**Product**
Pilot-operated hydraulic directional valve: four ports, three positions, switched electrically.

**Who needs it and why**
Builders of presses and machine tools, to start, stop and reverse large cylinders and motors. The load must stop and stay put when the signal ends.

**Goals and targets**
- Flow 200 l/min; 280 bar at P, A and B; return-line surges to 120 bar
- Neutral closes all four ports, and is regained if power or pilot pressure fails
- Neutral leakage from P at most 1.5 l/min at 280 bar and 36 cSt
- Pilot supply 10 to 210 bar on its own line, with its own drain; either can be converted to the valve's main lines on systems up to 210 bar
- Full shift no faster than 40 ms at 210 bar pilot pressure
- Works from a 24 V DC ±10% controller output of 0.5 A, held on continuously with oil at 60 °C
- Can be shifted by finger, under 50 N, with up to 3 bar in the drain

**Fits**
- ISO 4401 size 08 subplate: six M12 bolts on 130.2 x 92.1 mm; main ports at 23.8 mm steps along the valve, up to 25 mm bore; pilot ports X and Y up to 11.2 mm; two 7.5 mm pin holes
- Cable connectors to EN 175301-803 form C

**Limits**
- 270 mm long, 130 mm wide, 190 mm above the subplate, cable plugs included
- 15 kg, so that one fitter can hold it up to a manifold

**Environment and service**
- Indoors; mineral oil, 10 to 400 cSt, filtered to 25 µm
- Seals, worn parts and electrical parts changed with the pipes left in place

**Volume**
1,500 a year.

**Our shop**
A mid-sized hydraulics maker with turning, milling, grinding, honing, welding, heat treatment, painting and oil test stands. Regular suppliers cover castings, forgings, sheet metal, plastics, rubber, springs, windings and standard parts.

## Design

**Pressures and flow to design for**

To leave a margin over the brief's figures, I design for 320 bar in P, A and B, 250 bar in the pilot passages and 150 bar in tank and drain.

At 200 l/min a 20 mm port runs at 10.6 m/s (3,333 cm³/s through 314 mm²). A 16 mm port would run at 16.6 m/s, with 2.4 times the velocity pressure. I take 20 mm.

**Placing a long pilot on a narrow valve**

The pilot with a solenoid at each end is 189 mm long: a 62 mm body and twice 63.5 mm. Set across the valve it breaks the 130 mm width. Hung beside the 116 mm foot, its 44 mm body does too. It therefore lies on top, parallel to the main spool.

The pilot gets its own body, on an ISO 4401 size 03 face. Boring it into the main casting would save a joint, but a spoiled pilot bore would then scrap the whole casting. The separate body also comes off for service.

**Closing four ports, then opening them gently**

The main spool is 25 mm in diameter with a 15 mm neck. The ring left for oil has the area of the port: 25² − 15² = 20².

A longer lap leaks less but costs stroke. With 2 mm of lap and the widest play, 0.022 mm, one edge leaks 0.23 l/min at 280 bar and 36 cSt (π·d·c³·Δp / 12·μ·L, with c = 0.011 mm). A spool lying to one side leaks 2.5 times that, so P's two edges lose 1.2 l/min.

Square ends on the inner lands would open A and B abruptly, so these ends taper by 0.35 mm over 2.5 mm. The 9 mm stroke is then 2 mm of lap, 2.5 mm of taper and 4.5 mm of clear opening. That opening gives π × 25 × 4.5 = 353 mm², more than the port.

**Finding the middle with nothing switched on**

Centring by pilot pressure is strong, but fails when that pressure is lost. Springs don't. Two springs acting directly on the spool would cancel at the middle and let friction hold it off centre. So each spring presses a washer on a shoulder in the body, and the spool sits between the washers. It must overcome 172 N before it moves, and 275 N at full stroke.

The far bolts, 77 mm from the spool's middle, call for a body that runs to 90 mm. I make both ends alike, 180 mm in all. Springs wholly outside it would make the valve 276 mm long. Sinking the shoulders 18 mm into the body brings it to 240 mm.

**Curved passages under 15 kg**

A steel block of 116 x 180 x 100 mm weighs 16.4 kg before drilling, and drillings can't turn corners without plugs. The body is therefore sand cast in ductile iron GJS-600, with a core for five ring chambers, their throats and an arch that joins the two tank chambers.

Bays clear the six bolts, and the four ribs left between them cover the throats to the ports. Casting asks for 1° of draft, rounded roots and stock on the machined faces. Cast edges are too rough to set the lap, so the edges of A and B are machined. The bore is honed within 0.006 mm.

The end covers are ductile iron too. At 250 bar the seal's 43 mm circle carries 36 kN, or 108 MPa in each of four M12 screws.

**Slowing the shift**

One stroke takes 490 mm² × 9 mm = 4.4 cm³ of oil. A 3 mm drilling alone would let the spool slam. A 0.8 mm orifice screw in the pilot's P port passes about 4.6 l/min at 210 bar, which gives 57 ms.

The pilot spool is 10 mm in diameter and moves 3 mm. At rest it blocks P and leaves both main spring chambers open to the drain. Its body is milled from continuously cast grey iron bar, GJL-300, with the small oil rings cut through the bore.

For conversion, two set screws under the pilot press balls into seats. Taking out a screw and its ball joins the pilot supply to P, or the drain to T.

**Pulling with a third of an ampere**

An ordinary 30 W coil draws 1.25 A, too much for the controller. I use 3,050 turns of 0.265 mm wire: 78.8 ohm, 0.305 A and 7.3 W cold, or 0.335 A at 26.4 V.

So little power leaves no pull to waste on a seal. A dry armature needs one round its 3.5 mm push pin, and 120 bar in the drain would push that pin back with about 115 N. The armature therefore runs in drain oil inside a sealed tube.

A non-magnetic stainless sleeve, welded between the steel pole and tube, makes the flux cross the working gap. The tube screws into the pilot body and takes the oil's thrust, so the coil slides off without opening the oil circuit. Four M3 screws hold its case. At 20 mm above the pilot spool's axis, the upper two holes would run out by up to 0.9 mm into the wells of the pilot's screws. They therefore lie 15 mm above it, which leaves 1.5 mm of iron under the wells.

The case is investment cast steel because it also returns the flux. Its 1.3 mm wall offers 146 mm², against 121 mm² in the armature.

**The remaining pieces**

Both spools are turned from 16MnCr5, case hardened and ground. Poles, tubes, armatures and pins are turned from bar. Bobbins and end caps are moulded in glass-filled nylon, which asks for draft and even walls. The rubber boots are compression moulded.

Screws, O-rings, balls, locating pins, clips, the orifice and the connectors are bought. The O-rings are squeezed 20 to 25%.

**Order of assembly**

1. Press in the locating pins; fit the selector balls and screws.
2. Insert the main spool, then washer, spring and cover at each end.
3. Fit the orifice screw into the pilot body from below, screw the body to its pad, and insert its spool, washers and springs.
4. Weld each tube with the armature and override pin inside, and screw it in.
5. Slide on the finished coil cases, then fit plugs, nameplate and port O-rings.

**Check against the brief**

- **Flow, 200 l/min:** to be tested. The tank arch is tighter than the ports, at 267 mm² and 12.5 m/s.
- **280 bar, and 120 bar in the return:** to be tested, with 480 bar proof pressure on the main ports. The pilot passages, drawn for 250 bar, and the solenoid tubes, drawn for 150 bar, need proof tests of their own.
- **Closed neutral, regained if power or pilot pressure fails:** the lap and the springs provide it; the return under full flow and pressure is to be tested.
- **Load stays put when the signal ends:** missed. Leakage past the lap lets a loaded cylinder creep, and a load could thus come down on someone. Before release, the valve must be paired with a leak-tight seat valve at the cylinder, held open only by the signal. Its size for 200 l/min and 280 bar, its place on the cylinder and its current have still to be worked out with the machine's builder: this valve's coil leaves only 0.165 A of the 0.5 A output. The model doesn't have the seat valve.
- **Leakage, 1.5 l/min:** not yet shown. I calculate 1.2 l/min at the widest play, but pressure also widens the bore, and another 0.002 mm would use up the margin. The widening must be worked out and the leakage measured; if it is too much, spool and bore must be paired more closely.
- **Pilot supply from 10 bar:** the spring needs 275 N / 490 mm² = 5.6 bar; the shift under full flow is to be tested. At 10 bar it takes about 0.36 s, the price of the small orifice.
- **Conversion to the main lines:** the two removable balls provide it, as long as P stays at least 10 bar above the drain; strength at 210 bar awaits the pilot's proof test. The unused X or Y must be blanked in the subplate.
- **Shift no faster than 40 ms:** 57 ms calculated, to be tested.
- **0.5 A output:** met, 0.335 A at 26.4 V with the coil at 20 °C.
- **Continuous duty at 60 °C:** to be tested. I estimate 2.6 K/W × 6 W, so about 76 °C at 24 V, and 79 °C at 26.4 V. Hot and at 21.6 V, I estimate 18 N of pull where P opens, against 12 N of spring and flow force. This thin margin is the cost of the low-power coil.
- **Finger force, 50 N:** to be tested. Springs, flow force and 3 bar in the drain make 35 N before friction and the stiffness of the boot. High drain pressure calls for a rod.
- **Subplate and connectors:** met, with bolts on 130.2 x 92.1 mm, ports at 23.8 mm steps, seals that clear 25 and 11.2 mm ports, 6 mm pins for the 7.5 mm holes, and form C plugs.
- **Size:** met, 240 x 116 x 167 mm against 270 x 130 x 190 mm.
- **Mass, 15 kg:** estimated at 11 kg, to be weighed.
- **Volume, 1,500 a year:** open until the shop's hours are worked out, among them the welding of 3,000 tubes.
- **Oil from 10 to 400 cSt, filtered to 25 µm:** switching in the thickest oil is to be tested.
- **Service with the pipes in place:** met, except that the armature and the override pin's seal can only be changed with their whole welded tube. A coil is changed with its case. The nameplate must be peeled off to reach the pilot's screws.

design.py (build123d, millimetres) builds the pieces and their assembly, and ends with product, the parts list, where each made piece names the folder of its shop programs. Its other words: bodies: what moves as one, the first standing still; joins: how the copies of a body hold; joints: a tree, each at 0 in the pose drawn; stops: copies that meet at the end of a range; followers: pushed along until they touch; springs: their two ends; order: each copy with the way it comes from, and how far; show: about six seconds of the product at work; stands: false if it is held, hung or bolted down; mounted: what a wall, door or bench holds; part_of: the larger machine; yearly: how many are made in a year; spec: the ratings, loads, sizes and flows of such a product; harnesses: wires and cables with their ends, holds and runs, cut to length; tolerances: datums, sizes and fits that matter, by piece. Part 1 of 2:

FILE: design.py
"""Pilot-operated 4/3 hydraulic directional valve, 20 mm bore: closed centre, spring centred, 24 V DC."""
from functools import cache
from math import cos, radians, sin, sqrt, tan

from build123d import *


# Sole, ISO 4401-08: places from the spool's middle. The spools lie along Y.
BOLT_X, BOLT_NEAR, BOLT_FAR, BOLT_MID = 46.05, -53.2, 77, {1: 23.8, -1: 0}
BOLTS = [(s * BOLT_X, y) for s in (1, -1) for y in (BOLT_NEAR, BOLT_MID[s], BOLT_FAR)]
BOLT_HOLE, SPOT_D, SPOT_DEPTH, SPOT_RIM = 13.5, 20, 1.5, 21.5
PITCH, PORT_X, PORT_D, PORT_DEPTH = 23.8, 28.55, 20, 19
PORTS = {"P": (PORT_X, 0), "T": (PORT_X, 2 * PITCH), "A": (-PORT_X, PITCH), "B": (-PORT_X, -PITCH)}
XY_PORTS, XY_D, XY_MEET = {"X": (-26.95, 59.5), "Y": (27.05, -35.7)}, 5.5, 34
PORT_RING, PORT_RECESS, XY_RING, XY_RECESS = (28, 3), (33.8, 2.3), (14, 2.5), (18.8, 1.9)  # gripped by the rim, clear of a subplate's ports of 25 and 11.2
PINS, PIN_D, PIN_L, PIN_OUT, PIN_HOLE = [(50.85, -17.5), (-BOLT_X, 2 * PITCH)], 6, 12, 3, 10

# Main body
DRAFT, STOCK, EDGE_R, ROOT_R, EDGE_BREAK = 1, 3, 2, 3, 0.5
BODY_L, BODY_W, BODY_H, AXIS_Z = 180, 67, 76, 37.5
FOOT_W, FOOT_H, FOOT_R = 116, 28, 12
RIB_TOP_W, RIB_KNEE, RIB_R = 70, 30, 6
BAY_R, BAY, NEAR_BAY = 13, (8.5, 28), (11.5, 10)  # bays round the bolts: half width at the back, flare
PILOT_Y, PAD_L, PAD_W, PAD_Z = -9, 69, 45, 100
RAMP_Z, RAMP_TOE, RAMP_R = 90, BODY_H + 0.5, 4.5  # hollow sweeps from under the pad, which run out level at the body's ends
BORE, BORE_L, CHAMBER_D = 25, 144, 33
RING_D, RING_W, METER_D, METER_W = 38, 12, 30, 15  # ring chambers, and the machined edges of A and B
THROAT, LOBE = (25, 20.5, 27), (-20.5, 51, 11)  # x, z and width where a ring's branch ends
ARCH, ARCH_W, ARCH_H = [(49, 52.5), (33.5, 68)], 24, 12  # joins the tank chambers
DUCT_D, DUCT_IN, DUCT_UNDER, DUCT_BACK = 3, 14.3, 3, 1  # pilot drillings: start over the spool's axis, end under the pad, start behind a mouth's middle
DUCT_SPOT = (3.5, 8)  # milled flat, so that the drill starts square
# Each selector plug forces a ball into a seat. Both come out for internal supply (250 bar at most) or drain; the subplate's X or Y is then blanked.
SELECTOR_BALL, SELECTOR_L, SELECTOR_TAP, SELECTOR_DRILL, M5_CORE = 4, 6, 18.5, 20, 4.2
COVER_TAP, COVER_DRILL = 21.5, 24.5

# Main spool and centring
STROKE, LAP, PLAY, FIT_BAND = 9, 2, 0.01, 0.006  # the least play: the bore is honed up to one band over size, the lands ground up to one under
TAPER, ENTRY, SQUARE, MOUTH_BREAK = (2.5, 0.35), (0.8, 0.25), (0, 0), 0.5  # ends of lands, length and depth: the tapers open A and B gently
NECK_D, STUB_D, BALANCE = 15, 16, (0.7, 0.4)  # balancing grooves: width, depth
NECK_R, P_NECK_R, STUB_R = 1.5, 0.5, 0.5
LAND_W = METER_W + 2 * (LAP + TAPER[0])
END_LAND = 2 * PITCH + RING_W / 2 + LAP
LANDS = [(PITCH - LAND_W / 2, PITCH + LAND_W / 2, TAPER, TAPER), (END_LAND, BORE_L / 2, SQUARE, ENTRY)]
GROOVES = [PITCH - 4, PITCH, PITCH + 4, 59, 62, 65, 68]
WASHER = (32, 17, 3)  # outside, hole, thickness

# End cover
COVER_W, COVER_UP, COVER_DOWN, COVER_T, COVER_R = 66, 38.5, 34.5, 19, 3
BOSS_D, BOSS_H, SCREW_SQUARE = 55, 11, 43
COVER_SCREWS = [(a * SCREW_SQUARE / 2, b * SCREW_SQUARE / 2) for a, b in ((1, 1), (-1, 1), (-1, -1), (1, -1))]
POCKET, COVER_RING, COVER_GROOVE = 20, (38, 2.5), (43, 36, 1.9)
SPOOL_L = BODY_L + 2 * (POCKET - STROKE)
MAIN_SPRING = dict(wire=3.2, outer=31.5, active_coils=4, free_length=50, fitted_length=(BODY_L - BORE_L) / 2 + POCKET - WASHER[2])

# Pilot sole and pad, ISO 4401-03 (NG6)
NG6_PORTS = {"P": (-10.4, -1.25), "T": (10.4, -1.25), "A": (0, 7.55), "B": (0, -9.95)}
NG6_BOLTS = [(15.5, 20.25), (16.25, -20.25), (-16.25, -20.25), (-15.5, 20.25)]
NG6_MOUTH, NG6_RING, NG6_RECESS, NG6_TAP, NG6_DRILL = (7.5, 3), (8.75, 1.8), (12.35, 1.4), 9.5, 11
PAD_MOUTH, NG6_PIN, NG6_PIN_HOLE = (NG6_MOUTH[0], 7), (-16.25, -12.75), (4, 5)

# Pilot valve
PILOT_W, PILOT_L, PILOT_H, PILOT_AXIS, PILOT_CHAMFER = 44, 62, 49, 24, 0.5
PLATE = (PILOT_W - 2, PILOT_L - 3, 0.5, 1)  # nameplate: width, length, thickness, corner
WELL_D, WELL_DEPTH, PILOT_HOLE = 9, 7, 5.3
P_BORE, P_BORE_L, P_PITCH, P_RING_D, P_RING_W, P_DUCT_END = 10, 43, 7.5, 14, 4, 6.5
T_DUCT_FROM, T_DUCT_TO = 2.4, 15.5  # the drain drillings start deep under the seal, and end wide of rings A and B
P_STROKE, P_LAP, P_OPEN, P_PLAY, P_NECK_D, P_STUB_D, P_SPOOL_L = 3, 1, 0.75, 0.01, 6.5, 6, 59  # the spool is matched to its bore
# The pilot's inner lands lap P and leave A and B open to the drain; three grooves in each keep it from locking.
P_LANDS = [(P_PITCH - P_RING_W / 2 - P_LAP, P_PITCH + P_RING_W / 2 - P_OPEN, SQUARE, SQUARE), (2 * P_PITCH + P_RING_W / 2, P_BORE_L / 2, SQUARE, ENTRY)]
P_GROOVES = [P_PITCH - (P_LAP + P_OPEN) / 2 + k * 1.2 for k in (-1, 0, 1)] + [19]
P_BALANCE, P_WASHER = (0.5, 0.3), (13, 7, 1.5)
# The orifice in P passes 5 l/min at 250 bar: it slows the main spool's shift to 50 ms, and limits the flow force on the pilot.
FLOW_FORCE, ORIFICE_D, ORIFICE_L, ORIFICE_DOG, ORIFICE_TAP, ORIFICE_DRILL = 3.2, 0.8, 8, (3.5, 2.75), 11, 12.3
VENT_D, VENT_AT, FACE_RING, FACE_RECESS = 2, 7.25, (21, 2), (25.2, 1.5)
TUBE_THREAD, TUBE_PITCH, TUBE_TAP = 20, 1, 8  # this thread takes the oil's thrust, so a coil comes off with its tube sealed
FLANGE_TAP, FLANGE_DRILL, M3_CORE = 6.3, 7.2, 2.5

# Solenoid: lengths along its axis count from the pilot's end face
FLANGE_H, FLANGE_T, FLANGE_R, FLANGE_PITCH, FLANGE_HOLE, FLANGE_WELL = 47, 5.5, 3, (36.5, 30), 3.4, (5.8, 1)  # the upper screws pass under the pilot screws' wells
FLANGE_SCREWS = [(a * FLANGE_PITCH[0] / 2, b * FLANGE_PITCH[1] / 2) for a, b in ((1, 1), (-1, 1), (-1, -1), (1, -1))]
CASE_D, CASE_L = 37, 43.5
PEDESTAL, PEDESTAL_AT, PEDESTAL_TOP, SKIRT = 17, 17, 26, 1
COIL_D, COIL_END, LEAD_HOLE, LEAD_WAY_D, LEAD_WAY_AT, BRIDGE_D = 34.4, 36.5, 11, 8, 14.6, 11.5
POLE_D, POLE_T, POLE_PLAY, SPIGOT_L, POLE_FACE, THREAD_RELIEF = 35, 2.5, 0.2, 6.5, 13, (18.6, 1.5)
SPANNER_AT, SPANNER_HOLE = 15, 3  # for a pin spanner
CONE_R, NOSE_R, CONE_H, CONE_SLOPE, SHIM = 5, 4.88, 3.4, tan(radians(5)), (6.5, 3.7, 0.3)
SPIGOT_BORE, SEAT_D, SEAT_AT, POLE_HOLE = (14.5, 2.5), 10, 2, 4
TUBE_D, TUBE_BORE, TUBE_FROM, TUBE_SHOULDER, TUBE_END, NOSE_D = 16, 13, 22, 47, 53.9, 7
SLEEVE_FROM, WELD_PLAY, WELD_RELIEF, LEAD_IN = 12, 0.2, 2.5, 0.8  # room for the welds' roots and run-out; chamfer for the O-ring
REGISTER, WELD_VEE = (14.2, 1), 0.5  # the tube's lip centres the sleeve; the beads lie in chamfers and are dressed flush
SLEEVE_BORE = TUBE_BORE + WELD_PLAY
SLIP, TIGHT, PUSH_TIGHT = 0.05, 0.02, 0.014  # on the diameter: play of what is pushed in by hand, interference of what is pressed
ARMATURE_D, ARMATURE_L, OIL_SLOT, OIL_AT, PUSH_D, PUSH_IN = 12.88, 23.7, 2, 4.1, 3.5, 3.5  # the armature's PTFE coat adds 0.07
PUSH_PLAY, SPARE = 0.1, 0.3  # between pin and spool; behind the idle armature, so that the pulling one always seats
PULL, P_FREE = P_STROKE + PUSH_PLAY, SEAT_AT - (P_SPOOL_L - PILOT_L) / 2
ARMATURE_AT, PUSH_AT = POLE_FACE + PULL + SHIM[2], (P_SPOOL_L - PILOT_L) / 2 + PUSH_PLAY
PUSH_L = ARMATURE_AT + PUSH_IN - PUSH_AT
BUTTON_D, BUTTON_HEAD, BUTTON_END, BUTTON_RING = 5, (8, 1), 62.3, (2.5, 1.5)  # override pin: a finger works it up to 5 bar in the drain
BUTTON_AT, BUTTON_STROKE = ARMATURE_AT + ARMATURE_L + PULL + SPARE, 2 * PULL + SPARE
TUBE_FLOOR, CLIP_AT = BUTTON_AT + BUTTON_HEAD[1], TUBE_END + BUTTON_STROKE
BUTTON_GROOVES = [(51.4, 2, 2.6), (CLIP_AT, 0.75, 4)]  # start, width, diameter: O-ring and clip
BOBBIN_BORE, BOBBIN_BARREL, BOBBIN_D, BOBBIN_L, CHEEK, CHEEK_R = 16.15, 18, 34.1, 33.8, 1.2, 0.5
START_SLOT, GATE_FLAT = (1.5, 0.4), 16.4  # the gate's stub stands on a flat of the cheek, clear of the case
WINDING_D, WINDING_L, COIL_AT, WRAP_T, SPLICE_D, SPLICE_L = 33.7, BOBBIN_L - 2 * CHEEK, COIL_END - BOBBIN_L / 2, 0.2, 7.2, 8.5
# A low-power coil for continuous duty: 29 close-packed layers of class F wire, 78.8 ohm, 7.3 W cold and 6 W hot.
# At 76 C and 21.6 V it pulls 16 N or more all the way and 27 N seated; cold at 24 V, 21 N or more.
VOLTS, START_PULL, COIL = 24, 16, dict(turns=3050, wire=0.265, amps=0.305)
CAP_D, CAP_T, CAP_CIRCLE, CAP_WELL, CAP_HOLE = 37.5, 7.5, 30.6, (4.2, 3.5), 2.3
CAP_SCREWS = [(CAP_CIRCLE / 2 * cos(radians(a)), CAP_CIRCLE / 2 * sin(radians(a))) for a in (60, 180, 300)]
BOOT_D, BOOT_TIP_D, BOOT_L, BOOT_WALL, BOOT_RIM = 24, 18, 20, 1, (26, 1.5)
M2_TAP, M2_DRILL = 4.7, 5.5
P_SEAT = (P_BORE_L - PILOT_L) / 2
P_SPRING_AT = P_SEAT + P_WASHER[2]
PILOT_SPRING = dict(wire=0.8, outer=9.5, active_coils=4, free_length=14.5, fitted_length=SEAT_AT - P_SPRING_AT)  # 7 to 12 N
BUTTON_SPRING = dict(wire=0.7, outer=8.8, active_coils=4, free_length=20, fitted_length=CLIP_AT - TUBE_SHOULDER)

# Connector, EN 175301-803 form C
BASE_W, BASE_T, BLADE, BLADE_AT, TAIL = 15.5, 2, (2.3, 0.5, 7), 4, 1.5
BASE_SCREWS, LEAD_AT, LEAD_L, EARTH_L = [(5.3, 5.3), (-5.3, -5.3)], (0.9, 17.7), 30, 24
EARTH_AT, EARTH_ANGLE, EARTH_WELL, TAG = 7.5, 315, (4.6, 2.8), (4.2, 2.2, 0.3, 4)  # solder tag: eye, hole, thickness, reach
GASKET_W, GASKET_T, PLUG_W, PLUG_H, GLAND_D, GLAND_Z, GLAND_END, NUT_T = 18, 3.5, 16.5, 14, 12.5, 7.3, 17, 3.5

UP = (Align.CENTER, Align.CENTER, Align.MIN)
DOWN = (Align.CENTER, Align.CENTER, Align.MAX)
LEAN = tan(radians(DRAFT))


def on_pad(x, y, z=0):
    return (x, y + PILOT_Y, PAD_Z + z)


def from_pad(port, end):
    """A drilling that starts at the back of a port's mouth, to pass deep under the seal."""
    middle = Vector(on_pad(*NG6_PORTS[port]))
    return tuple(middle + (middle - Vector(*end, PAD_Z)).normalized() * DUCT_BACK), (*end, XY_MEET)


# Slanting drillings, from mouth to end. A and B are drilled up from the spring chambers
DUCTS = [from_pad("P", XY_PORTS["X"]), from_pad("T", XY_PORTS["Y"]),
         *[((0, s * BODY_L / 2, AXIS_Z + DUCT_IN), on_pad(*NG6_PORTS[port], -DUCT_UNDER)) for port, s in (("A", 1), ("B", -1))]]
SELECTORS = [(on_pad(*NG6_PORTS["P"]), (-22, 0, 52)), (on_pad(*NG6_PORTS["T"]), (7, PILOT_Y, 70))]
P_DUCTS = [((*NG6_PORTS[port], T_DUCT_FROM if port == "T" else NG6_RECESS[1]), (P_DUCT_END * sin(radians(a)), y, PILOT_AXIS - P_DUCT_END * cos(radians(a))))
           for port, y, a in (("P", 0, -25), ("A", NG6_PORTS["A"][1], 0), ("B", -P_PITCH, 0), ("T", T_DUCT_TO, 40), ("T", -T_DUCT_TO, 40))]


def turned(profile):
    """A solid of revolution about Z from (radius, z) corners."""
    with BuildPart() as part:
        with BuildSketch(Plane.XZ):
            with BuildLine():
                Polyline(*profile, close=True)
            make_face()
        revolve(axis=Axis.Z)
    return part.part


def point(d, angle=140):
    """The length of a drill's point."""
    return d / 2 * tan(radians(90 - angle / 2))


def drilled(d, depth, angle=140):
    """The room that a drill leaves, down from z = 0."""
    return turned([(0, 0), (d / 2, 0), (d / 2, -depth), (0, -depth - point(d, angle))])


def tapped(d, depth, core, core_depth, angle=140):
    return turned([(0, 0), (d / 2, 0), (d / 2, -depth), (core / 2, -depth), (core / 2, -core_depth), (0, -core_depth - point(core, angle))])


def lead_in(d):
    """The chamfer at a bore's mouth, down from z = 0."""
    return turned([(0, 0), (d / 2 + MOUTH_BREAK, 0), (d / 2, -MOUTH_BREAK), (0, -MOUTH_BREAK)])


def mouth(start, end):
    """The place at the mouth of a slanting hole, with Z pointing out of it."""
    return Plane(start, z_dir=Vector(start) - Vector(end)).location


def length(start, end):
    return (Vector(end) - Vector(start)).length


def outward(side, y, z):
    """A place on a spool's axis, with Z pointing out of the near (-1) or far (1) end and Y up."""
    return Plane((0, y, z), x_dir=(-side, 0, 0), z_dir=(0, side, 0)).location


def creases(part):
    """The edges at which two faces meet at an angle."""
    faces = {}
    for face in part.faces():
        for edge in face.edges():
            faces.setdefault(edge, []).append(face)
    return ShapeList(e for e, f in faces.items() if len(f) == 2 and f[0].normal_at(e @ 0.5).get_angle(f[1].normal_at(e @ 0.5)) > 3)


def cast_edge(edge):
    return edge.center().Z > 0 and abs(edge.center().Y) < BODY_L / 2


def rims(part, *sides):
    """The outlines of the faces that lie furthest toward these sides."""
    return [part.faces().sort_by(Axis((0, 0, 0), side))[-1].outer_wire() for side in sides]


def bay(side, y0, y1, wide, flare):
    """The room above the foot round a bolt."""
    back, deep = BODY_W / 2 - FOOT_H * LEAN, FOOT_W / 4
    wider = wide + deep * tan(radians(flare))
    corners = [(back, y0 - wide), (back + deep, y0 - wider), (back + deep, y1 + wider), (back, y1 + wide)]
    with BuildPart() as part:
        with BuildSketch(Plane.XY.offset(FOOT_H)) as plan:
            Polygon(*[(side * x, y) for x, y in corners][::side], align=None)
            fillet(plan.vertices().filter_by(lambda v: abs(v.X) < BODY_W / 2), BAY_R)
        extrude(amount=BODY_H)
        draft(part.faces().filter_by(Plane.XY, reverse=True), Plane.XY.offset(FOOT_H), -DRAFT)
        fillet(part.edges().group_by(Axis.Z)[0], ROOT_R)
    return part.part


def ribbed_middle():
    """The casting between its corner bolts: sloping flanks with a bay round each bolt."""
    half = [(FOOT_W / 2 + STOCK * LEAN, -STOCK), (FOOT_W / 2 - RIB_KNEE * LEAN, RIB_KNEE), (RIB_TOP_W / 2, BODY_H)]
    with BuildPart() as part:
        with BuildSketch(Plane.XZ) as section:
            Polygon(*half, *[(-x, z) for x, z in half[::-1]], align=None)
            fillet(section.vertices().filter_by(lambda v: v.Y > 0), RIB_R)
        extrude(amount=BODY_L / 2 + STOCK, both=True)
        for s, mid in BOLT_MID.items():
            add([bay(s, -BODY_L, BOLT_NEAR, *NEAR_BAY), bay(s, mid, mid, *BAY), bay(s, BOLT_FAR, BODY_L, *BAY)], mode=Mode.SUBTRACT)
        fillet(creases(part.part).filter_by(cast_edge), EDGE_R)
    return part.part


def hump():
    """The pilot's pad and its two ramps, over the tank arch."""
    with BuildPart() as part:
        with BuildSketch(Plane.YZ) as side:
            with BuildLine():
                for s in (1, -1):
                    end, knee = s * (BODY_L / 2 + STOCK + 1), (PILOT_Y + s * (PAD_L / 2 + 1), RAMP_Z)
                    Polyline((0, AXIS_Z), (end, AXIS_Z), (end, RAMP_TOE))
                    TangentArc((end, RAMP_TOE), knee, tangent=(-s, 0))
                    Polyline(knee, (PILOT_Y + s * PAD_L / 2, PAD_Z + STOCK), (0, PAD_Z + STOCK))
            make_face()
            fillet(side.vertices().filter_by(lambda v: RAMP_TOE + 1 < v.Y < PAD_Z), RIB_R)
        extrude(amount=PAD_W / 2, both=True)
        draft(part.faces().filter_by(Plane.YZ), Plane.XY.offset(PAD_Z), DRAFT)
        fillet(creases(part.part).filter_by(cast_edge).filter_by_position(Axis.Z, BODY_H, PAD_Z + 1), RAMP_R)
    return part.part


@cache
def body_casting():
    """The outside of the main body as cast, with stock on sole, ends and pad."""
    span, middle = BOLT_FAR - BOLT_NEAR, (BOLT_FAR + BOLT_NEAR) / 2
    with BuildPart() as ribs:
        add(ribbed_middle())
        with Locations((0, middle)):
            Box(2 * FOOT_W, span, 2 * PAD_Z, mode=Mode.INTERSECT)
    with BuildPart() as part:
        with BuildSketch(Plane.XY.offset(-STOCK)):
            with Locations((0, middle)):
                RectangleRounded(FOOT_W, span + 2 * FOOT_R + 1, FOOT_R)
        extrude(amount=STOCK + FOOT_H)
        draft(part.faces().filter_by(Plane.XY, reverse=True), Plane.XY, DRAFT)
        fillet(part.edges().group_by(Axis.Z)[-1], EDGE_R)
        with BuildSketch(Plane.XZ) as trunk:
            with Locations((0, -STOCK)):
                Trapezoid(BODY_W + 2 * STOCK * LEAN, STOCK + BODY_H, 90 - DRAFT, align=(Align.CENTER, Align.MIN))
            fillet(trunk.vertices().group_by(Axis.Y)[-1], EDGE_R)
        extrude(amount=BODY_L / 2 + STOCK + 1, both=True)
        fillet(creases(part.part).filter_by(cast_edge), ROOT_R)
        with Locations((0, middle)):
            Box(2 * FOOT_W, span, 2 * PAD_Z, mode=Mode.SUBTRACT)
        add(ribs.part)
        add(hump())
        fillet(creases(part.part).filter_by(cast_edge).filter_by_position(Axis.Z, BODY_H - 1, BODY_H + 1), RIB_R)
    return part.part


@cache
def oil_ways():
    """The cored rooms: five rings T, B, P, A, T, their throats to the ports, and the tank arch."""
    with BuildPart() as part:
        for k, side in ((-2, 0), (-1, -1), (0, 1), (1, -1), (2, 1)):
            branches = [(side * THROAT[0], *THROAT[1:])] * abs(side) + [LOBE] * (k == 0)
            with BuildSketch(Plane.XZ.offset(-k * PITCH)) as ring:
                with Locations((0, AXIS_Z)):
                    Circle(RING_D / 2)
                for x, z, wide in branches:
                    SlotCenterPoint((x / 2, (z + AXIS_Z) / 2), (x, z), wide)
            extrude(amount=RING_W / 2, both=True)
        fillet(creases(part.part).filter_by(Axis.Y), RIB_R)
        fillet(creases(part.part), ROOT_R)
        with BuildLine(Plane.YZ) as path:
            FilletPolyline(*ARCH, *[(-y, z) for y, z in ARCH[::-1]], radius=ARCH_H)
        with BuildSketch(Plane(path.line @ 0, x_dir=(1, 0, 0), z_dir=path.line % 0)):
            RectangleRounded(ARCH_W, ARCH_H, 5)
        sweep()
    return part.part


def make_main_body():
    with BuildPart() as part:
        add(body_casting())
        Box(2 * FOOT_W, BODY_L, PAD_Z, align=UP, mode=Mode.INTERSECT)
        chamfer({edge for rim in rims(part.part, (0, 0, -1), (0, 0, 1), (0, -1, 0), (0, 1, 0)) for edge in rim.edges()}, EDGE_BREAK)
        add(oil_ways(), mode=Mode.SUBTRACT)
        with Locations(outward(1, 0, AXIS_Z)):
            Hole(BORE / 2)
            with Locations((0, 0, PITCH), (0, 0, -PITCH)):
                Cylinder(METER_D / 2, METER_W, mode=Mode.SUBTRACT)
        with Locations(*[outward(s, s * BODY_L / 2, AXIS_Z) for s in (-1, 1)]):
            Hole(CHAMBER_D / 2, -SEAT)
            add(Pos(0, 0, SEAT) * lead_in(BORE), mode=Mode.SUBTRACT)
            with Locations(*COVER_SCREWS):
                add(tapped(12, COVER_TAP, 10.2, COVER_DRILL), mode=Mode.SUBTRACT)
        with Locations(*[(x, y, FOOT_H) for x, y in BOLTS]):
            CounterBoreHole(BOLT_HOLE / 2, SPOT_D / 2, SPOT_DEPTH)
            Cone(0, SPOT_RIM / 2, point(SPOT_RIM), align=DOWN, mode=Mode.SUBTRACT)
        for places, hole, recess in ((PORTS, (PORT_D, PORT_DEPTH), PORT_RECESS), (XY_PORTS, (XY_D, XY_MEET + 3), XY_RECESS)):
            with Locations(*places.values()):
                add(drilled(*hole), rotation=(180, 0, 0), mode=Mode.SUBTRACT)
                Hole(recess[0] / 2, recess[1])
        with Locations(*PINS):
            add(tapped(PIN_D - TIGHT, PIN_L - PIN_OUT, PIN_D - 0.2, PIN_HOLE), rotation=(180, 0, 0), mode=Mode.SUBTRACT)
        with Locations(*[on_pad(*p) for p in NG6_BOLTS]):
            add(tapped(5, NG6_TAP, M5_CORE, NG6_DRILL), mode=Mode.SUBTRACT)
        with Locations(*[on_pad(*p) for p in NG6_PORTS.values()]):
            add(drilled(*PAD_MOUTH), mode=Mode.SUBTRACT)
        with Locations(on_pad(*NG6_PIN)):
            add(drilled(*NG6_PIN_HOLE), mode=Mode.SUBTRACT)
        for duct in DUCTS:
            add(mouth(*duct) * drilled(*DUCT_SPOT, 180), mode=Mode.SUBTRACT)
            add(mouth(*duct) * drilled(DUCT_D, length(*duct)), mode=Mode.SUBTRACT)
        for duct in SELECTORS:
            add(mouth(*duct) * drilled(DUCT_D, length(*duct)), mode=Mode.SUBTRACT)
            add(mouth(*duct) * tapped(5, SELECTOR_TAP, M5_CORE, SELECTOR_DRILL), mode=Mode.SUBTRACT)
    return part.part


def land(d, start, end, first, last):
    """The (radius, z) corners of a land."""
    return list(dict.fromkeys([(d / 2 - first[1], start), (d / 2, start + first[0]), (d / 2, end - last[0]), (d / 2 - last[1], end)]))


def spool(d, neck_d, neck_r, stub_d, total, lands, grooves, balance):
    with BuildPart() as part:
        Cylinder(stub_d / 2, total / 2, align=UP)
        chamfer(part.edges().sort_by(Axis.Z)[-1], 0.5)
        Hole(stub_d, lands[-1][0])
        Cylinder(neck_d / 2, lands[-1][0], align=UP)
        for start, end, *edges in lands:
            add(turned([(0, start), *land(d, start, end, *edges), (0, end)]))
        for root_d, r in ((neck_d, neck_r), (stub_d, STUB_R)):
            fillet(part.edges().filter_by(GeomType.CIRCLE).filter_by(lambda e: abs(2 * e.radius - root_d) < 0.01 and 1 < e.center().Z < total / 2 - 1), r)
        with BuildSketch(*[Plane.XY.offset(z) for z in grooves]):
            Circle(d)
            Circle(d / 2 - balance[1], mode=Mode.SUBTRACT)
        extrude(amount=balance[0] / 2, both=True, mode=Mode.SUBTRACT)
        mirror(about=Plane.XY)
    return part.part


def make_main_spool():
    return spool(BORE - PLAY, NECK_D, NECK_R, STUB_D, SPOOL_L, LANDS, GROOVES, BALANCE)


def make_pilot_spool():
    return spool(P_BORE - P_PLAY, P_NECK_D, P_NECK_R, P_STUB_D, P_SPOOL_L, P_LANDS, P_GROOVES, P_BALANCE)


def ring(outside, hole, high):
    with BuildPart() as part:
        Cylinder(outside / 2, high, align=UP)
        Hole(hole / 2)
    return part.part


def spring(wire, outer, fitted_length, **_):
    return ring(outer, outer - 2 * wire, fitted_length)


def make_main_washer():
    return ring(*WASHER)


def make_pilot_washer():
    return ring(*P_WASHER)


def make_main_spring():
    return spring(**MAIN_SPRING)


def make_pilot_spring():
    return spring(**PILOT_SPRING)


def make_override_spring():
    return spring(**BUTTON_SPRING)


def cover_casting(stock):
    with BuildPart() as part:
        with BuildSketch(Plane.XY.offset(-stock)):
            with Locations((0, (COVER_UP - COVER_DOWN) / 2)):
                RectangleRounded(COVER_W, COVER_UP + COVER_DOWN, COVER_R)
        extrude(amount=stock + COVER_T)
        draft(part.faces().filter_by(Plane.XY, reverse=True), Plane.XY, DRAFT)
        with Locations((0, 0, COVER_T)):
            Cone(BOSS_D / 2, BOSS_D / 2 - 1, BOSS_H, align=UP)
        fillet(creases(part.part).filter_by(lambda e: e.center().Z > 1), EDGE_R)
    return part.part


def make_end_cover():
    with BuildPart() as part:
        add(cover_casting(0))
        chamfer(part.edges().group_by(Axis.Z)[0], EDGE_BREAK)
        Hole(CHAMBER_D / 2, POCKET)
        add(lead_in(CHAMBER_D), rotation=(180, 0, 0), mode=Mode.SUBTRACT)
        add(ring(*COVER_GROOVE), mode=Mode.SUBTRACT)
        with Locations(*[(x, y, COVER_T) for x, y in COVER_SCREWS]):
            CounterBoreHole(BOLT_HOLE / 2, SPOT_D / 2, SPOT_DEPTH)
    return part.part


def make_pilot_body():
    with BuildPart() as part:
        Box(PILOT_W, PILOT_L, PILOT_H, align=UP)
        chamfer(part.edges().filter_by(Axis.Y).group_by(Axis.Z)[-1], PILOT_CHAMFER)
        with Locations(outward(1, 0, PILOT_AXIS)):
            Hole(P_BORE / 2)
            with Locations(*[(0, 0, k * P_PITCH) for k in range(-2, 3)]):  # rings too small to core are cut
                Cylinder(P_RING_D / 2, P_RING_W, mode=Mode.SUBTRACT)
        with Locations(*[outward(s, s * PILOT_L / 2, PILOT_AXIS) for s in (-1, 1)]):
            Hole((TUBE_THREAD - TUBE_PITCH) / 2, -P_SEAT)
            Hole(TUBE_THREAD / 2, TUBE_TAP)
            add(Pos(0, 0, P_SEAT) * lead_in(P_BORE), mode=Mode.SUBTRACT)
            Hole(FACE_RECESS[0] / 2, FACE_RECESS[1])
            with Locations((0, VENT_AT)):  # vents the spring room to the drain ring
                add(drilled(VENT_D, PILOT_L / 2 - 2 * P_PITCH), mode=Mode.SUBTRACT)
            with Locations(*FLANGE_SCREWS):
                add(tapped(3, FLANGE_TAP, M3_CORE, FLANGE_DRILL), mode=Mode.SUBTRACT)
        with Locations(*[(x, y, PILOT_H) for x, y in NG6_BOLTS]):
            CounterBoreHole(PILOT_HOLE / 2, WELL_D / 2, WELL_DEPTH)
        with Locations(*NG6_PORTS.values()):
            Hole(NG6_RECESS[0] / 2, NG6_RECESS[1])
            add(drilled(*NG6_MOUTH), rotation=(180, 0, 0), mode=Mode.SUBTRACT)
        for duct in P_DUCTS:
            add(mouth(*duct) * drilled(*DUCT_SPOT, 180), mode=Mode.SUBTRACT)
            add(mouth(*duct) * drilled(DUCT_D, length(*duct)), mode=Mode.SUBTRACT)
        add(mouth(*P_DUCTS[0]) * tapped(5, ORIFICE_TAP, M5_CORE, ORIFICE_DRILL), mode=Mode.SUBTRACT)
    return part.part


def make_nameplate():
    with BuildPart() as part:
        with BuildSketch():
            RectangleRounded(*PLATE[:2], PLATE[3])
        extrude(amount=PLATE[2])
    return part.part


ON_PEDESTAL = Plane((0, PEDESTAL_TOP, PEDESTAL_AT), x_dir=(1, 0, 0), z_dir=(0, 1, 0))
EARTH = Rot(0, 0, EARTH_ANGLE) * Pos(EARTH_AT, 0, -EARTH_WELL[1])  # a bare spot face in the pedestal


def case_casting(stock):
    """The solenoid's case, which also returns the flux, with stock on the faces that are machined."""
    with BuildPart() as part:
        with BuildSketch(ON_PEDESTAL):  # skirt round the pedestal's foot
            RectangleRounded(PEDESTAL + 2 * SKIRT, PEDESTAL + 2 * SKIRT, 2.5)
        extrude(amount=-PEDESTAL_TOP)
        Cylinder(CASE_D / 2 + SKIRT, CASE_L, align=UP, mode=Mode.INTERSECT)
        with BuildSketch(ON_PEDESTAL.offset(stock)):
            RectangleRounded(PEDESTAL, PEDESTAL, 1.5)
        extrude(amount=-PEDESTAL_TOP)
        Cylinder(CASE_D / 2, CASE_L + stock, align=UP)
        with BuildSketch(Plane.XY.offset(-stock)):
            RectangleRounded(PILOT_W, FLANGE_H, FLANGE_R)
        extrude(amount=stock + FLANGE_T)
        fillet(part.edges(Select.NEW).filter_by_position(Axis.Z, FLANGE_T - 0.1, FLANGE_T + 0.1), 0.8)
        with Locations((0, LEAD_WAY_AT)):  # the leads slide along under this bridge as the coil goes in
            Cylinder(BRIDGE_D / 2, PEDESTAL_AT, align=UP)
            Hole(LEAD_WAY_D / 2 - stock, PEDESTAL_AT)
        Hole(COIL_D / 2 - stock, COIL_END - stock)
        with Locations(ON_PEDESTAL):
            Hole(LEAD_HOLE / 2, PEDESTAL_TOP)
    return part.part


def make_solenoid_case():
    with BuildPart() as part:
        add(case_casting(0))
        Hole(POLE_D / 2, POLE_T + POLE_PLAY)
        Hole(TUBE_D / 2)
        with Locations(*[(x, y, FLANGE_T) for x, y in FLANGE_SCREWS]):
            CounterBoreHole(FLANGE_HOLE / 2, FLANGE_WELL[0] / 2, FLANGE_WELL[1])
        with Locations(ON_PEDESTAL * EARTH):
            Cylinder(EARTH_WELL[0] / 2, EARTH_WELL[1], align=UP, mode=Mode.SUBTRACT)
        with Locations(*[Pos(x, y, CASE_L) for x, y in CAP_SCREWS], *[ON_PEDESTAL.location * Pos(p) for p in BASE_SCREWS], ON_PEDESTAL * EARTH):
            add(tapped(2, M2_TAP, 1.6, M2_DRILL), mode=Mode.SUBTRACT)
    return part.part


def make_pole():
    with BuildPart() as part:
        with Locations((0, 0, -THREAD_RELIEF[1])):
            Cylinder(TUBE_THREAD / 2, SPIGOT_L - THREAD_RELIEF[1], align=DOWN)
        chamfer(part.edges().sort_by(Axis.Z)[0], 0.7 * TUBE_PITCH)
        Cylinder(THREAD_RELIEF[0] / 2, THREAD_RELIEF[1], align=DOWN)
        Cylinder((POLE_D - POLE_PLAY) / 2, POLE_T, align=UP)
        with PolarLocations(SPANNER_AT, 2):
            Hole(SPANNER_HOLE / 2)
        Cylinder((TUBE_D - 2 * SLIP) / 2, SLEEVE_FROM, align=UP)
        Cylinder((SLEEVE_BORE - SLIP) / 2, POLE_FACE + CONE_H, align=UP)
        with Locations((0, 0, POLE_FACE)):  # the tapered rim starts the armature, the flat floor holds it
            Cone(CONE_R, CONE_R + CONE_H * CONE_SLOPE, CONE_H, align=UP, mode=Mode.SUBTRACT)
        with Locations((0, 0, -SPIGOT_L)):
            Hole(SPIGOT_BORE[0] / 2, SPIGOT_BORE[1])
            Hole(SEAT_D / 2, SPIGOT_L + SEAT_AT)
        Hole(POLE_HOLE / 2)
    return part.part


def make_sleeve():
    """Non-magnetic, so that the flux crosses the working gap; laser welded, first to the tube, then to the pole."""
    with BuildPart() as part:
        Cylinder((TUBE_D - 2 * SLIP) / 2, TUBE_FROM - SLEEVE_FROM, align=UP)
        chamfer(part.edges().filter_by(GeomType.CIRCLE), WELD_VEE)
        with Locations((0, 0, TUBE_FROM - SLEEVE_FROM)):
            CounterBoreHole(SLEEVE_BORE / 2, (REGISTER[0] + SLIP) / 2, REGISTER[1] + SLIP)
    return part.part


def make_residual_washer():
    """Keeps the armature from sticking to the pole."""
    return ring(*SHIM)


def make_pressure_tube():
    with BuildPart() as part:
        with Locations((0, 0, TUBE_FROM)):
            Cylinder((TUBE_D - 2 * SLIP) / 2, TUBE_SHOULDER - TUBE_FROM, align=UP)
            chamfer(part.edges().sort_by(Axis.Z)[-1], EDGE_BREAK)
            Cylinder(NOSE_D / 2, TUBE_END - TUBE_FROM, align=UP)
            Cylinder(REGISTER[0] / 2, REGISTER[1], align=DOWN)
        Hole(TUBE_BORE / 2, TUBE_FLOOR)
        Hole(SLEEVE_BORE / 2, TUBE_FROM + WELD_RELIEF)
        with Locations((0, 0, TUBE_FROM + WELD_RELIEF)):
            Cone(SLEEVE_BORE / 2, TUBE_BORE / 2, LEAD_IN, align=UP, mode=Mode.SUBTRACT)
        Hole(BUTTON_D / 2, TUBE_END)
        with Locations((0, 0, TUBE_FLOOR)):
            Cone(BUTTON_D / 2 + LEAD_IN * tan(radians(30)), BUTTON_D / 2, LEAD_IN, align=UP, mode=Mode.SUBTRACT)
    return part.part


def make_armature():
    with BuildPart() as part:
        Cone(NOSE_R, NOSE_R + CONE_H * CONE_SLOPE, CONE_H, align=UP)
        with Locations((0, 0, CONE_H)):
            Cylinder(ARMATURE_D / 2, ARMATURE_L - CONE_H, align=UP)
        add(tapped(PUSH_D, PUSH_IN, PUSH_D - 0.2, PUSH_IN + 1), rotation=(180, 0, 0), mode=Mode.SUBTRACT)
        with PolarLocations(OIL_AT, 2):  # slots let the oil pass
            Box(ARMATURE_D, OIL_SLOT, ARMATURE_L, align=(Align.MIN, Align.CENTER, Align.MIN), mode=Mode.SUBTRACT)
    return part.part


def pin(d, long, edge):
    with BuildPart() as part:
        Cylinder(d / 2, long, align=UP)
        chamfer(part.edges().filter_by(GeomType.CIRCLE), edge)
    return part.part


def make_push_pin():
    return pin(PUSH_D + PUSH_TIGHT, PUSH_L, 0.3)


def make_override_pin():
    with BuildPart() as part:
        with Locations((0, 0, BUTTON_AT)):
            Cylinder(BUTTON_HEAD[0] / 2, BUTTON_HEAD[1], align=UP)
            Cylinder((BUTTON_D - SLIP) / 2, BUTTON_END - BUTTON_AT, align=UP)
        chamfer(part.edges().sort_by(Axis.Z)[-1], 0.3)
        for start, wide, d in BUTTON_GROOVES:
            add(Pos(0, 0, start) * ring(2 * BUTTON_D, d, wide), mode=Mode.SUBTRACT)
    return part.part


def coil(over):
    """The winding's room, with a ridge where both its ends are soldered to sleeved leads."""
    with BuildPart() as part:
        Cylinder(WINDING_D / 2 + over, WINDING_L)
        with Locations((0, LEAD_WAY_AT, -WINDING_L / 2)):
            Cylinder(SPLICE_D / 2 + over, SPLICE_L, align=UP)
        Hole(BOBBIN_BARREL / 2)
    return part.part


def barrel_roots(part):
    return part.edges().filter_by(GeomType.CIRCLE).filter_by(lambda e: abs(2 * e.radius - BOBBIN_BARREL) < 0.01)


def make_winding():
    with BuildPart() as part:
        add(coil(0))
        fillet(barrel_roots(part), CHEEK_R)
    return part.part


def make_coil_wrap():
    """Glass cloth tape: it parts the winding from the case and binds the leads down."""
    with BuildPart() as part:
        add(coil(WRAP_T))
        add(coil(0), mode=Mode.SUBTRACT)
    return part.part


def make_bobbin():
    end, taper = BOBBIN_L / 2, 0.15  # draft of bore and cheeks
    half = [(BOBBIN_BORE / 2 + taper, end), (BOBBIN_D / 2, end), (BOBBIN_D / 2, end - CHEEK + taper), (BOBBIN_BARREL / 2, end - CHEEK)]
    with BuildPart() as part:
        add(turned([(BOBBIN_BORE / 2, 0), *half, *[(r, -z) for r, z in half[::-1]]]))
        fillet(barrel_roots(part), CHEEK_R)
        with BuildSketch(Plane.XY.offset(CHEEK - end)):  # the winding's start comes out along this slot
            Rectangle(START_SLOT[0], BOBBIN_D, align=(Align.CENTER, Align.MIN))
            Circle(BOBBIN_BARREL / 2 + 2 * CHEEK_R, mode=Mode.SUBTRACT)
        extrude(amount=-START_SLOT[1], mode=Mode.SUBTRACT)
        with BuildSketch():  # the flat falls away on both sides of the parting
            Polygon((GATE_FLAT, 0), (GATE_FLAT - end * LEAN, -end), (BOBBIN_D, 0), (GATE_FLAT - end * LEAN, end), align=None)
        extrude(amount=end, both=True, mode=Mode.SUBTRACT)
    return part.part


def make_end_cap():
    with BuildPart() as part:
        Cone(CAP_D / 2, CAP_D / 2 - CAP_T * LEAN, CAP_T, align=UP)
        fillet(part.edges().sort_by(Axis.Z)[-1], 0.6)
        Cone(BOOT_D / 2 + 0.1 + CAP_T * LEAN, BOOT_D / 2 + 0.1, CAP_T, align=UP, mode=Mode.SUBTRACT)
        Hole(BOOT_RIM[0] / 2 + 0.2, BOOT_RIM[1] - 0.25)  # squeezes the boot's rim
        with Locations(*[(x, y, CAP_T) for x, y in CAP_SCREWS]):
            Cone(CAP_WELL[0] / 2, CAP_WELL[0] / 2 + CAP_WELL[1] * LEAN, CAP_WELL[1], align=DOWN, mode=Mode.SUBTRACT)
            Hole(CAP_HOLE / 2)
        with BuildSketch():  # cored out from behind between the screws
            for start in (-42, 78, 198):
                with BuildLine(mode=Mode.PRIVATE):
                    arc = CenterArc((0, 0), CAP_CIRCLE / 2 + 0.4, start, 84)
                SlotArc(arc, 2.6)
        extrude(amount=CAP_T - 2, taper=DRAFT, mode=Mode.SUBTRACT)
    return part.part


def make_boot():
    r, tip, (rim_d, rim_t) = BOOT_D / 2, BOOT_TIP_D / 2, BOOT_RIM
    with BuildPart() as part:
        add(turned([(r - BOOT_WALL, 0), (rim_d / 2, 0), (rim_d / 2, rim_t), (r, rim_t), (r, CAP_T + 2), (tip, BOOT_L), (0, BOOT_L),
                    (0, BOOT_L - BOOT_WALL), (tip - 0.7, BOOT_L - BOOT_WALL), (r - BOOT_WALL, CAP_T + 2)]))
        fillet(part.edges().sort_by(Axis.Z)[-1], 0.6)
        with Locations((5.5, 0, BOOT_L)):  # dimple in the face
            Hole(2, 0.3)
    return part.part


# Bought parts
def make_o_ring(bore, cord):
    with BuildPart() as part:
        Torus((bore + cord) / 2, cord / 2)
    return part.part


def make_screw(d, long, head_d, head_h, key=0, slot=0):
    with BuildPart() as part:
        Cylinder(head_d / 2, head_h, align=UP)
        fillet(part.edges().sort_by(Axis.Z)[-1], d / 10 if key else d / 4)
        Cylinder(d / 2, long, align=DOWN)
        with BuildSketch(Plane.XY.offset(head_h)):
            RegularPolygon(key / 2, 6, major_radius=False, rotation=30) if key else Rectangle(slot, head_d + 1)
        extrude(amount=-0.55 * head_h, mode=Mode.SUBTRACT)
    return part.part


def make_flush_screw(profile, key, deep):
    with BuildPart() as part:
        add(turned(profile))
        with BuildSketch():
            RegularPolygon(key / 2, 6, major_radius=False)
        extrude(amount=-deep, mode=Mode.SUBTRACT)
    return part.part


def make_orifice():
    r, dog_r, shoulder = ORIFICE_D / 2, ORIFICE_DOG[0] / 2, ORIFICE_DOG[1] - ORIFICE_L
    return make_flush_screw([(r, 0), (2.5, 0), (2.5, shoulder), (dog_r, shoulder), (dog_r, -ORIFICE_L), (r, -ORIFICE_L)], 2.5, 2.3)


def make_earth_tag():
    eye, hole, thickness, reach = TAG
    with BuildPart() as part:
        with BuildSketch():
            Circle(eye / 2)
            Rectangle(reach, TAIL, align=(Align.MAX, Align.CENTER))
        extrude(amount=thickness)
        Hole(hole / 2)
    return part.part


def make_clip():
    with BuildPart() as part:
        add(ring(9, 4, 0.7))
        Box(9, 3.3, 2, align=(Align.MIN, Align.CENTER, Align.CENTER), mode=Mode.SUBTRACT)
    return part.part


def make_pin_base():
    with BuildPart() as part:
        Box(BASE_W, BASE_W, BASE_T, align=UP)
        Cylinder(2, 3, align=DOWN)
        Hole(1.25)
        with PolarLocations(BLADE_AT, 3, angular_range=270):
            Box(BLADE[1], BLADE[0], BASE_T + BLADE[2], align=UP)
            Box(BLADE[1], TAIL, TAIL, align=DOWN)
        with Locations(*[(x, y, BASE_T) for x, y in BASE_SCREWS]):
            CounterSinkHole(1.1, 2.25, counter_sink_angle=90)
    return part.part


def make_gasket():
    with BuildPart() as part:
        with BuildSketch():
            RectangleRounded(GASKET_W, GASKET_W, 1.5)
        extrude(amount=GASKET_T)
        Box(BASE_W, BASE_W, BASE_T, align=UP, mode=Mode.SUBTRACT)
        Hole(1.4)
        with PolarLocations(BLADE_AT, 3, angular_range=270):
            Box(BLADE[1], BLADE[0], GASKET_T, align=UP, mode=Mode.SUBTRACT)
    return part.part


def make_plug():
    with BuildPart() as part:
        Box(PLUG_W, PLUG_W, PLUG_H, align=UP)
        fillet(part.edges().filter_by(lambda e: e.center().Z > 0), 0.8)
        with BuildSketch(Plane.YZ.offset(PLUG_W / 2), Plane.YZ.offset(-PLUG_W / 2)):  # side panels and latch windows
            with Locations((0, 8.5)):
                RectangleRounded(11, 8, 0.8)
            with Locations((0, 1.5)):
                Rectangle(5, 3)
        extrude(amount=0.3, both=True, mode=Mode.SUBTRACT)
        gland = Plane((0, 0, GLAND_Z), x_dir=(1, 0, 0), z_dir=(0, -1, 0))
        with Locations(gland):
            Cylinder(GLAND_D / 2, GLAND_END, align=UP)
            Cylinder(GLAND_D / 2 - 1, GLAND_END + 1.5, align=UP)
        with BuildSketch(gland.offset(GLAND_END + 1.5)):
            RegularPolygon(GLAND_D / 2 - 0.5, 6, major_radius=False, rotation=30)
        extrude(amount=NUT_T)
        with Locations(gland.offset(GLAND_END)):
            Hole(4, 8)
        with Locations((0, 0, PLUG_H)):
            CounterBoreHole(1.4, 2.5, 2)
        with PolarLocations(BLADE_AT, 3, angular_range=270):
            Box(BLADE[1], BLADE[0], BLADE[2], align=UP, mode=Mode.SUBTRACT)
    return part.part


SOLE = Pos(0, 0, PIN_OUT)
SIDES, MAIN_Z, PILOT_Z = (-1, 1), PIN_OUT + AXIS_Z, PIN_OUT + PAD_Z + PILOT_AXIS
COVERS = [outward(s, s * BODY_L / 2, MAIN_Z) for s in SIDES]
SOLENOIDS = [outward(s, PILOT_Y + s * PILOT_L / 2, PILOT_Z) for s in SIDES]
SOCKETS = [place * ON_PEDESTAL.location for place in SOLENOIDS]
SEAT, PLUG_AT = (BORE_L - BODY_L) / 2, GASKET_T - 0.4
BALL_AT = SELECTOR_DRILL + point(M5_CORE - DUCT_D) - sqrt(SELECTOR_BALL**2 - DUCT_D**2) / 2
ORIFICE_AT = ORIFICE_DRILL + point(M5_CORE - ORIFICE_DOG[0]) - ORIFICE_L

if __name__ == "__main__":
    def each(places, piece, z=0, spots=((0, 0),)):
        return [place * Pos(x, y, z) * piece for place in places for x, y in spots]

    sole, pad = [SOLE], [SOLE * Pos(on_pad(0, 0))]
    selectors, earths = [SOLE * mouth(*duct) for duct in SELECTORS], [place * EARTH for place in SOCKETS]
    assembly = Compound(children=[
        SOLE * make_main_body(),  # Main body-1
        outward(1, 0, MAIN_Z) * make_main_spool(),  # Main spool-1
        *each(COVERS, make_main_washer(), SEAT),  # Main washer
        *each(COVERS, make_main_spring(), SEAT + WASHER[2]),  # Main spring
        *each(COVERS, make_end_cover()),  # End cover
        *each(COVERS, make_o_ring(*COVER_RING), COVER_GROOVE[2] / 2),  # Cover O-ring
        *each(COVERS, make_screw(12, 35, 18, 12, key=10), COVER_T - SPOT_DEPTH, COVER_SCREWS),  # Cover screw
        *each(sole, make_o_ring(*PORT_RING), PORT_RECESS[1] - PORT_RING[1] / 2, PORTS.values()),  # Port O-ring
        *each(sole, make_o_ring(*XY_RING), XY_RECESS[1] - XY_RING[1] / 2, XY_PORTS.values()),  # Control port O-ring
        *each(sole, pin(PIN_D, PIN_L, 0.6), -PIN_OUT, PINS),  # Locating pin
        *each(selectors, Sphere(SELECTOR_BALL / 2), -BALL_AT),  # Selector ball
        *each(selectors, make_flush_screw([(0, 0), (2.5, 0), (2.5, 0.6 - SELECTOR_L), (1.9, -SELECTOR_L), (0, -SELECTOR_L)], 2.5, 2.3), SELECTOR_L + SELECTOR_BALL / 2 - BALL_AT),  # Selector plug
        pad[0] * make_pilot_body(),  # Pilot body-1
        pad[0] * mouth(*P_DUCTS[0]) * Pos(0, 0, -ORIFICE_AT) * make_orifice(),  # Orifice-1
        *each(pad, make_o_ring(*NG6_RING), NG6_RECESS[1] / 2, NG6_PORTS.values()),  # Pilot O-ring
        *each(pad, make_screw(5, 50, 8.5, 5, key=4), PILOT_H - WELL_DEPTH, NG6_BOLTS),  # Pilot screw
        pad[0] * Pos(0, 0, PILOT_H) * make_nameplate(),  # Nameplate-1
        outward(1, PILOT_Y, PILOT_Z) * make_pilot_spool(),  # Pilot spool-1
        *each(SOLENOIDS, make_pilot_washer(), P_SPRING_AT - P_WASHER[2]),  # Pilot washer
        *each(SOLENOIDS, make_pilot_spring(), P_SPRING_AT),  # Pilot spring
        *each(SOLENOIDS, make_o_ring(*FACE_RING), -FACE_RECESS[1] / 2),  # Pole O-ring
        *each(SOLENOIDS, make_pole()),  # Pole
        *each(SOLENOIDS, make_sleeve(), SLEEVE_FROM),  # Sleeve
        *each(SOLENOIDS, make_residual_washer(), ARMATURE_AT - SHIM[2]),  # Residual washer
        *each(SOLENOIDS, make_pressure_tube()),  # Pressure tube
        *each(SOLENOIDS, make_armature(), ARMATURE_AT),  # Armature
        *each(SOLENOIDS, make_push_pin(), PUSH_AT),  # Push pin
        *each(SOLENOIDS, make_override_pin()),  # Override pin
        *each(SOLENOIDS, make_o_ring(*BUTTON_RING), BUTTON_GROOVES[0][0] + BUTTON_GROOVES[0][1] / 2),  # Override O-ring
        *each(SOLENOIDS, make_override_spring(), TUBE_SHOULDER),  # Override spring
        *each(SOLENOIDS, make_clip(), CLIP_AT),  # Clip
        *each(SOLENOIDS, make_bobbin(), COIL_AT),  # Bobbin
        *each(SOLENOIDS, make_winding(), COIL_AT),  # Winding
        *each(SOLENOIDS, make_coil_wrap(), COIL_AT),  # Coil wrap
        *each(SOLENOIDS, make_solenoid_case()),  # Solenoid case
        *each(SOLENOIDS, make_screw(3, 10, 5.5, 2, slot=0.8), FLANGE_T - FLANGE_WELL[1], FLANGE_SCREWS),  # Flange screw
        *each(SOLENOIDS, make_boot(), CASE_L),  # Boot
        *each(SOLENOIDS, make_end_cap(), CASE_L),  # End cap
        *each(SOLENOIDS, make_screw(2, 8, 3.8, 2, key=1.5), CASE_L + CAP_T - CAP_WELL[1], CAP_SCREWS),  # Cap screw
        *each(earths, make_earth_tag()),  # Earth tag
        *each(earths, make_screw(2, 4, 3.8, 2, key=1.5), TAG[2]),  # Earth screw
        *each(SOCKETS, make_pin_base()),  # Pin base
        *each(SOCKETS, make_flush_screw([(0, 0), (2.24, 0), (1, -1.24), (1, -6), (0, -6)], 1.3, 0.8), BASE_T, BASE_SCREWS),  # Base screw
        *each(SOCKETS, make_gasket()),  # Plug gasket
        *each(SOCKETS, make_plug(), PLUG_AT),  # Plug
        *each(SOCKETS, make_screw(2.5, 18, 4.5, 1.8, slot=0.6), PLUG_AT + PLUG_H - 2),  # Plug screw
    ])


def copies(name, count, end=1):
    """The names of the copies at one end (1 near, 2 far), or of all if the piece is at neither."""
    return [f"{name}-{(end - 1) * count + k + 1}" for k in range(count)]


def put(names, way, travel):
    return {"put": [names] if isinstance(names, str) else names, "from": list(way), "travel": travel}


def at(place, *point):
    return list((place * Pos(*point)).position)


def made(name, material, finish, **more):
    return {name: {"folder": name.lower().replace(" ", "_"), "material": material, "finish": finish, **more}}


def o_ring(bore, cord):
    return {"bought": f"ORING {bore}x{cord}", "material": "rubber NBR", "finish": "black rubber"}


def thread(male, d, pitch, z0, z1):
    return [{"male": male, "d": d, "pitch": pitch, "from": [0, 0, z0], "to": [0, 0, z1]}]


def main_end_steps(n, s):
    out, inward = (0, s, 0), (0, -s, 0)
    return [put(f"Main washer-{n}", out, 40), put(f"Main spring-{n}", out, 40),
            {"group": f"cover {n}", "steps": [{"put": [f"End cover-{n}"]}, put(f"Cover O-ring-{n}", inward, 10)]},
            put(f"@cover {n}", out, 30), put(copies("Cover screw", 4, n), out, 50)]


def solenoid_steps(n, s):
    out, inward, up = (0, s, 0), (0, -s, 0), (0, 0, 1)
    return [put(f"Pilot washer-{n}", out, 20), put(f"Pilot spring-{n}", out, 20), put(f"Pole O-ring-{n}", out, 20),
            {"group": f"override {n}", "steps": [{"put": [f"Override pin-{n}"]}, put(f"Override O-ring-{n}", out, 15)]},
            {"group": f"plunger {n}", "steps": [{"put": [f"Armature-{n}"]}, put(f"Push pin-{n}", inward, 15), put(f"Residual washer-{n}", inward, 20)]},
            {"group": f"tube {n}", "steps": [{"put": [f"Pressure tube-{n}"]}, put(f"Sleeve-{n}", inward, 10), put(f"@override {n}", inward, 60), put(f"@plunger {n}", inward, 40),
                                            put(f"Pole-{n}", inward, 25), put(f"Override spring-{n}", out, 20), put(f"Clip-{n}", (s, 0, 0), 12)]},
            put(f"@tube {n}", out, 20),
            {"group": f"coil {n}", "steps": [{"put": [f"Bobbin-{n}"]}, *[{"put": [f"{name}-{n}"], "in_place": "wound"} for name in ("Winding", "Coil wrap")]]},
            {"group": f"solenoid {n}", "steps": [{"put": [f"Solenoid case-{n}"]}, put(f"@coil {n}", inward, 40), put(f"Earth tag-{n}", up, 10), put(f"Earth screw-{n}", up, 15),
                                                put(f"Pin base-{n}", up, 10), put(copies("Base screw", 2, n), up, 15),
                                                put(f"Boot-{n}", out, 25), put(f"End cap-{n}", out, 25), put(copies("Cap screw", 3, n), out, 25)]},
            put(f"@solenoid {n}", out, 70), put(copies("Flange screw", 4, n), out, 15),
            put(f"Plug gasket-{n}", up, 15), put(f"Plug-{n}", up, 15), put(f"Plug screw-{n}", up, 25)]


def slide(name, z, way, travel, **more):
    return {"name": name, "type": "slide", "on": "frame", "moves": name, "at": [0, 0, z], "axis": [0, way, 0], "range": travel, **more}


def pulled(n, travel=PULL):
    """Coil n pulls its armature in, and the spool pushes the idle one back."""
    return {f"armature {3 - n}": -travel, f"armature {n}": travel}


def pushed(joint, *between):
    return {"joint": joint, "between": list(between), "pushed": True}
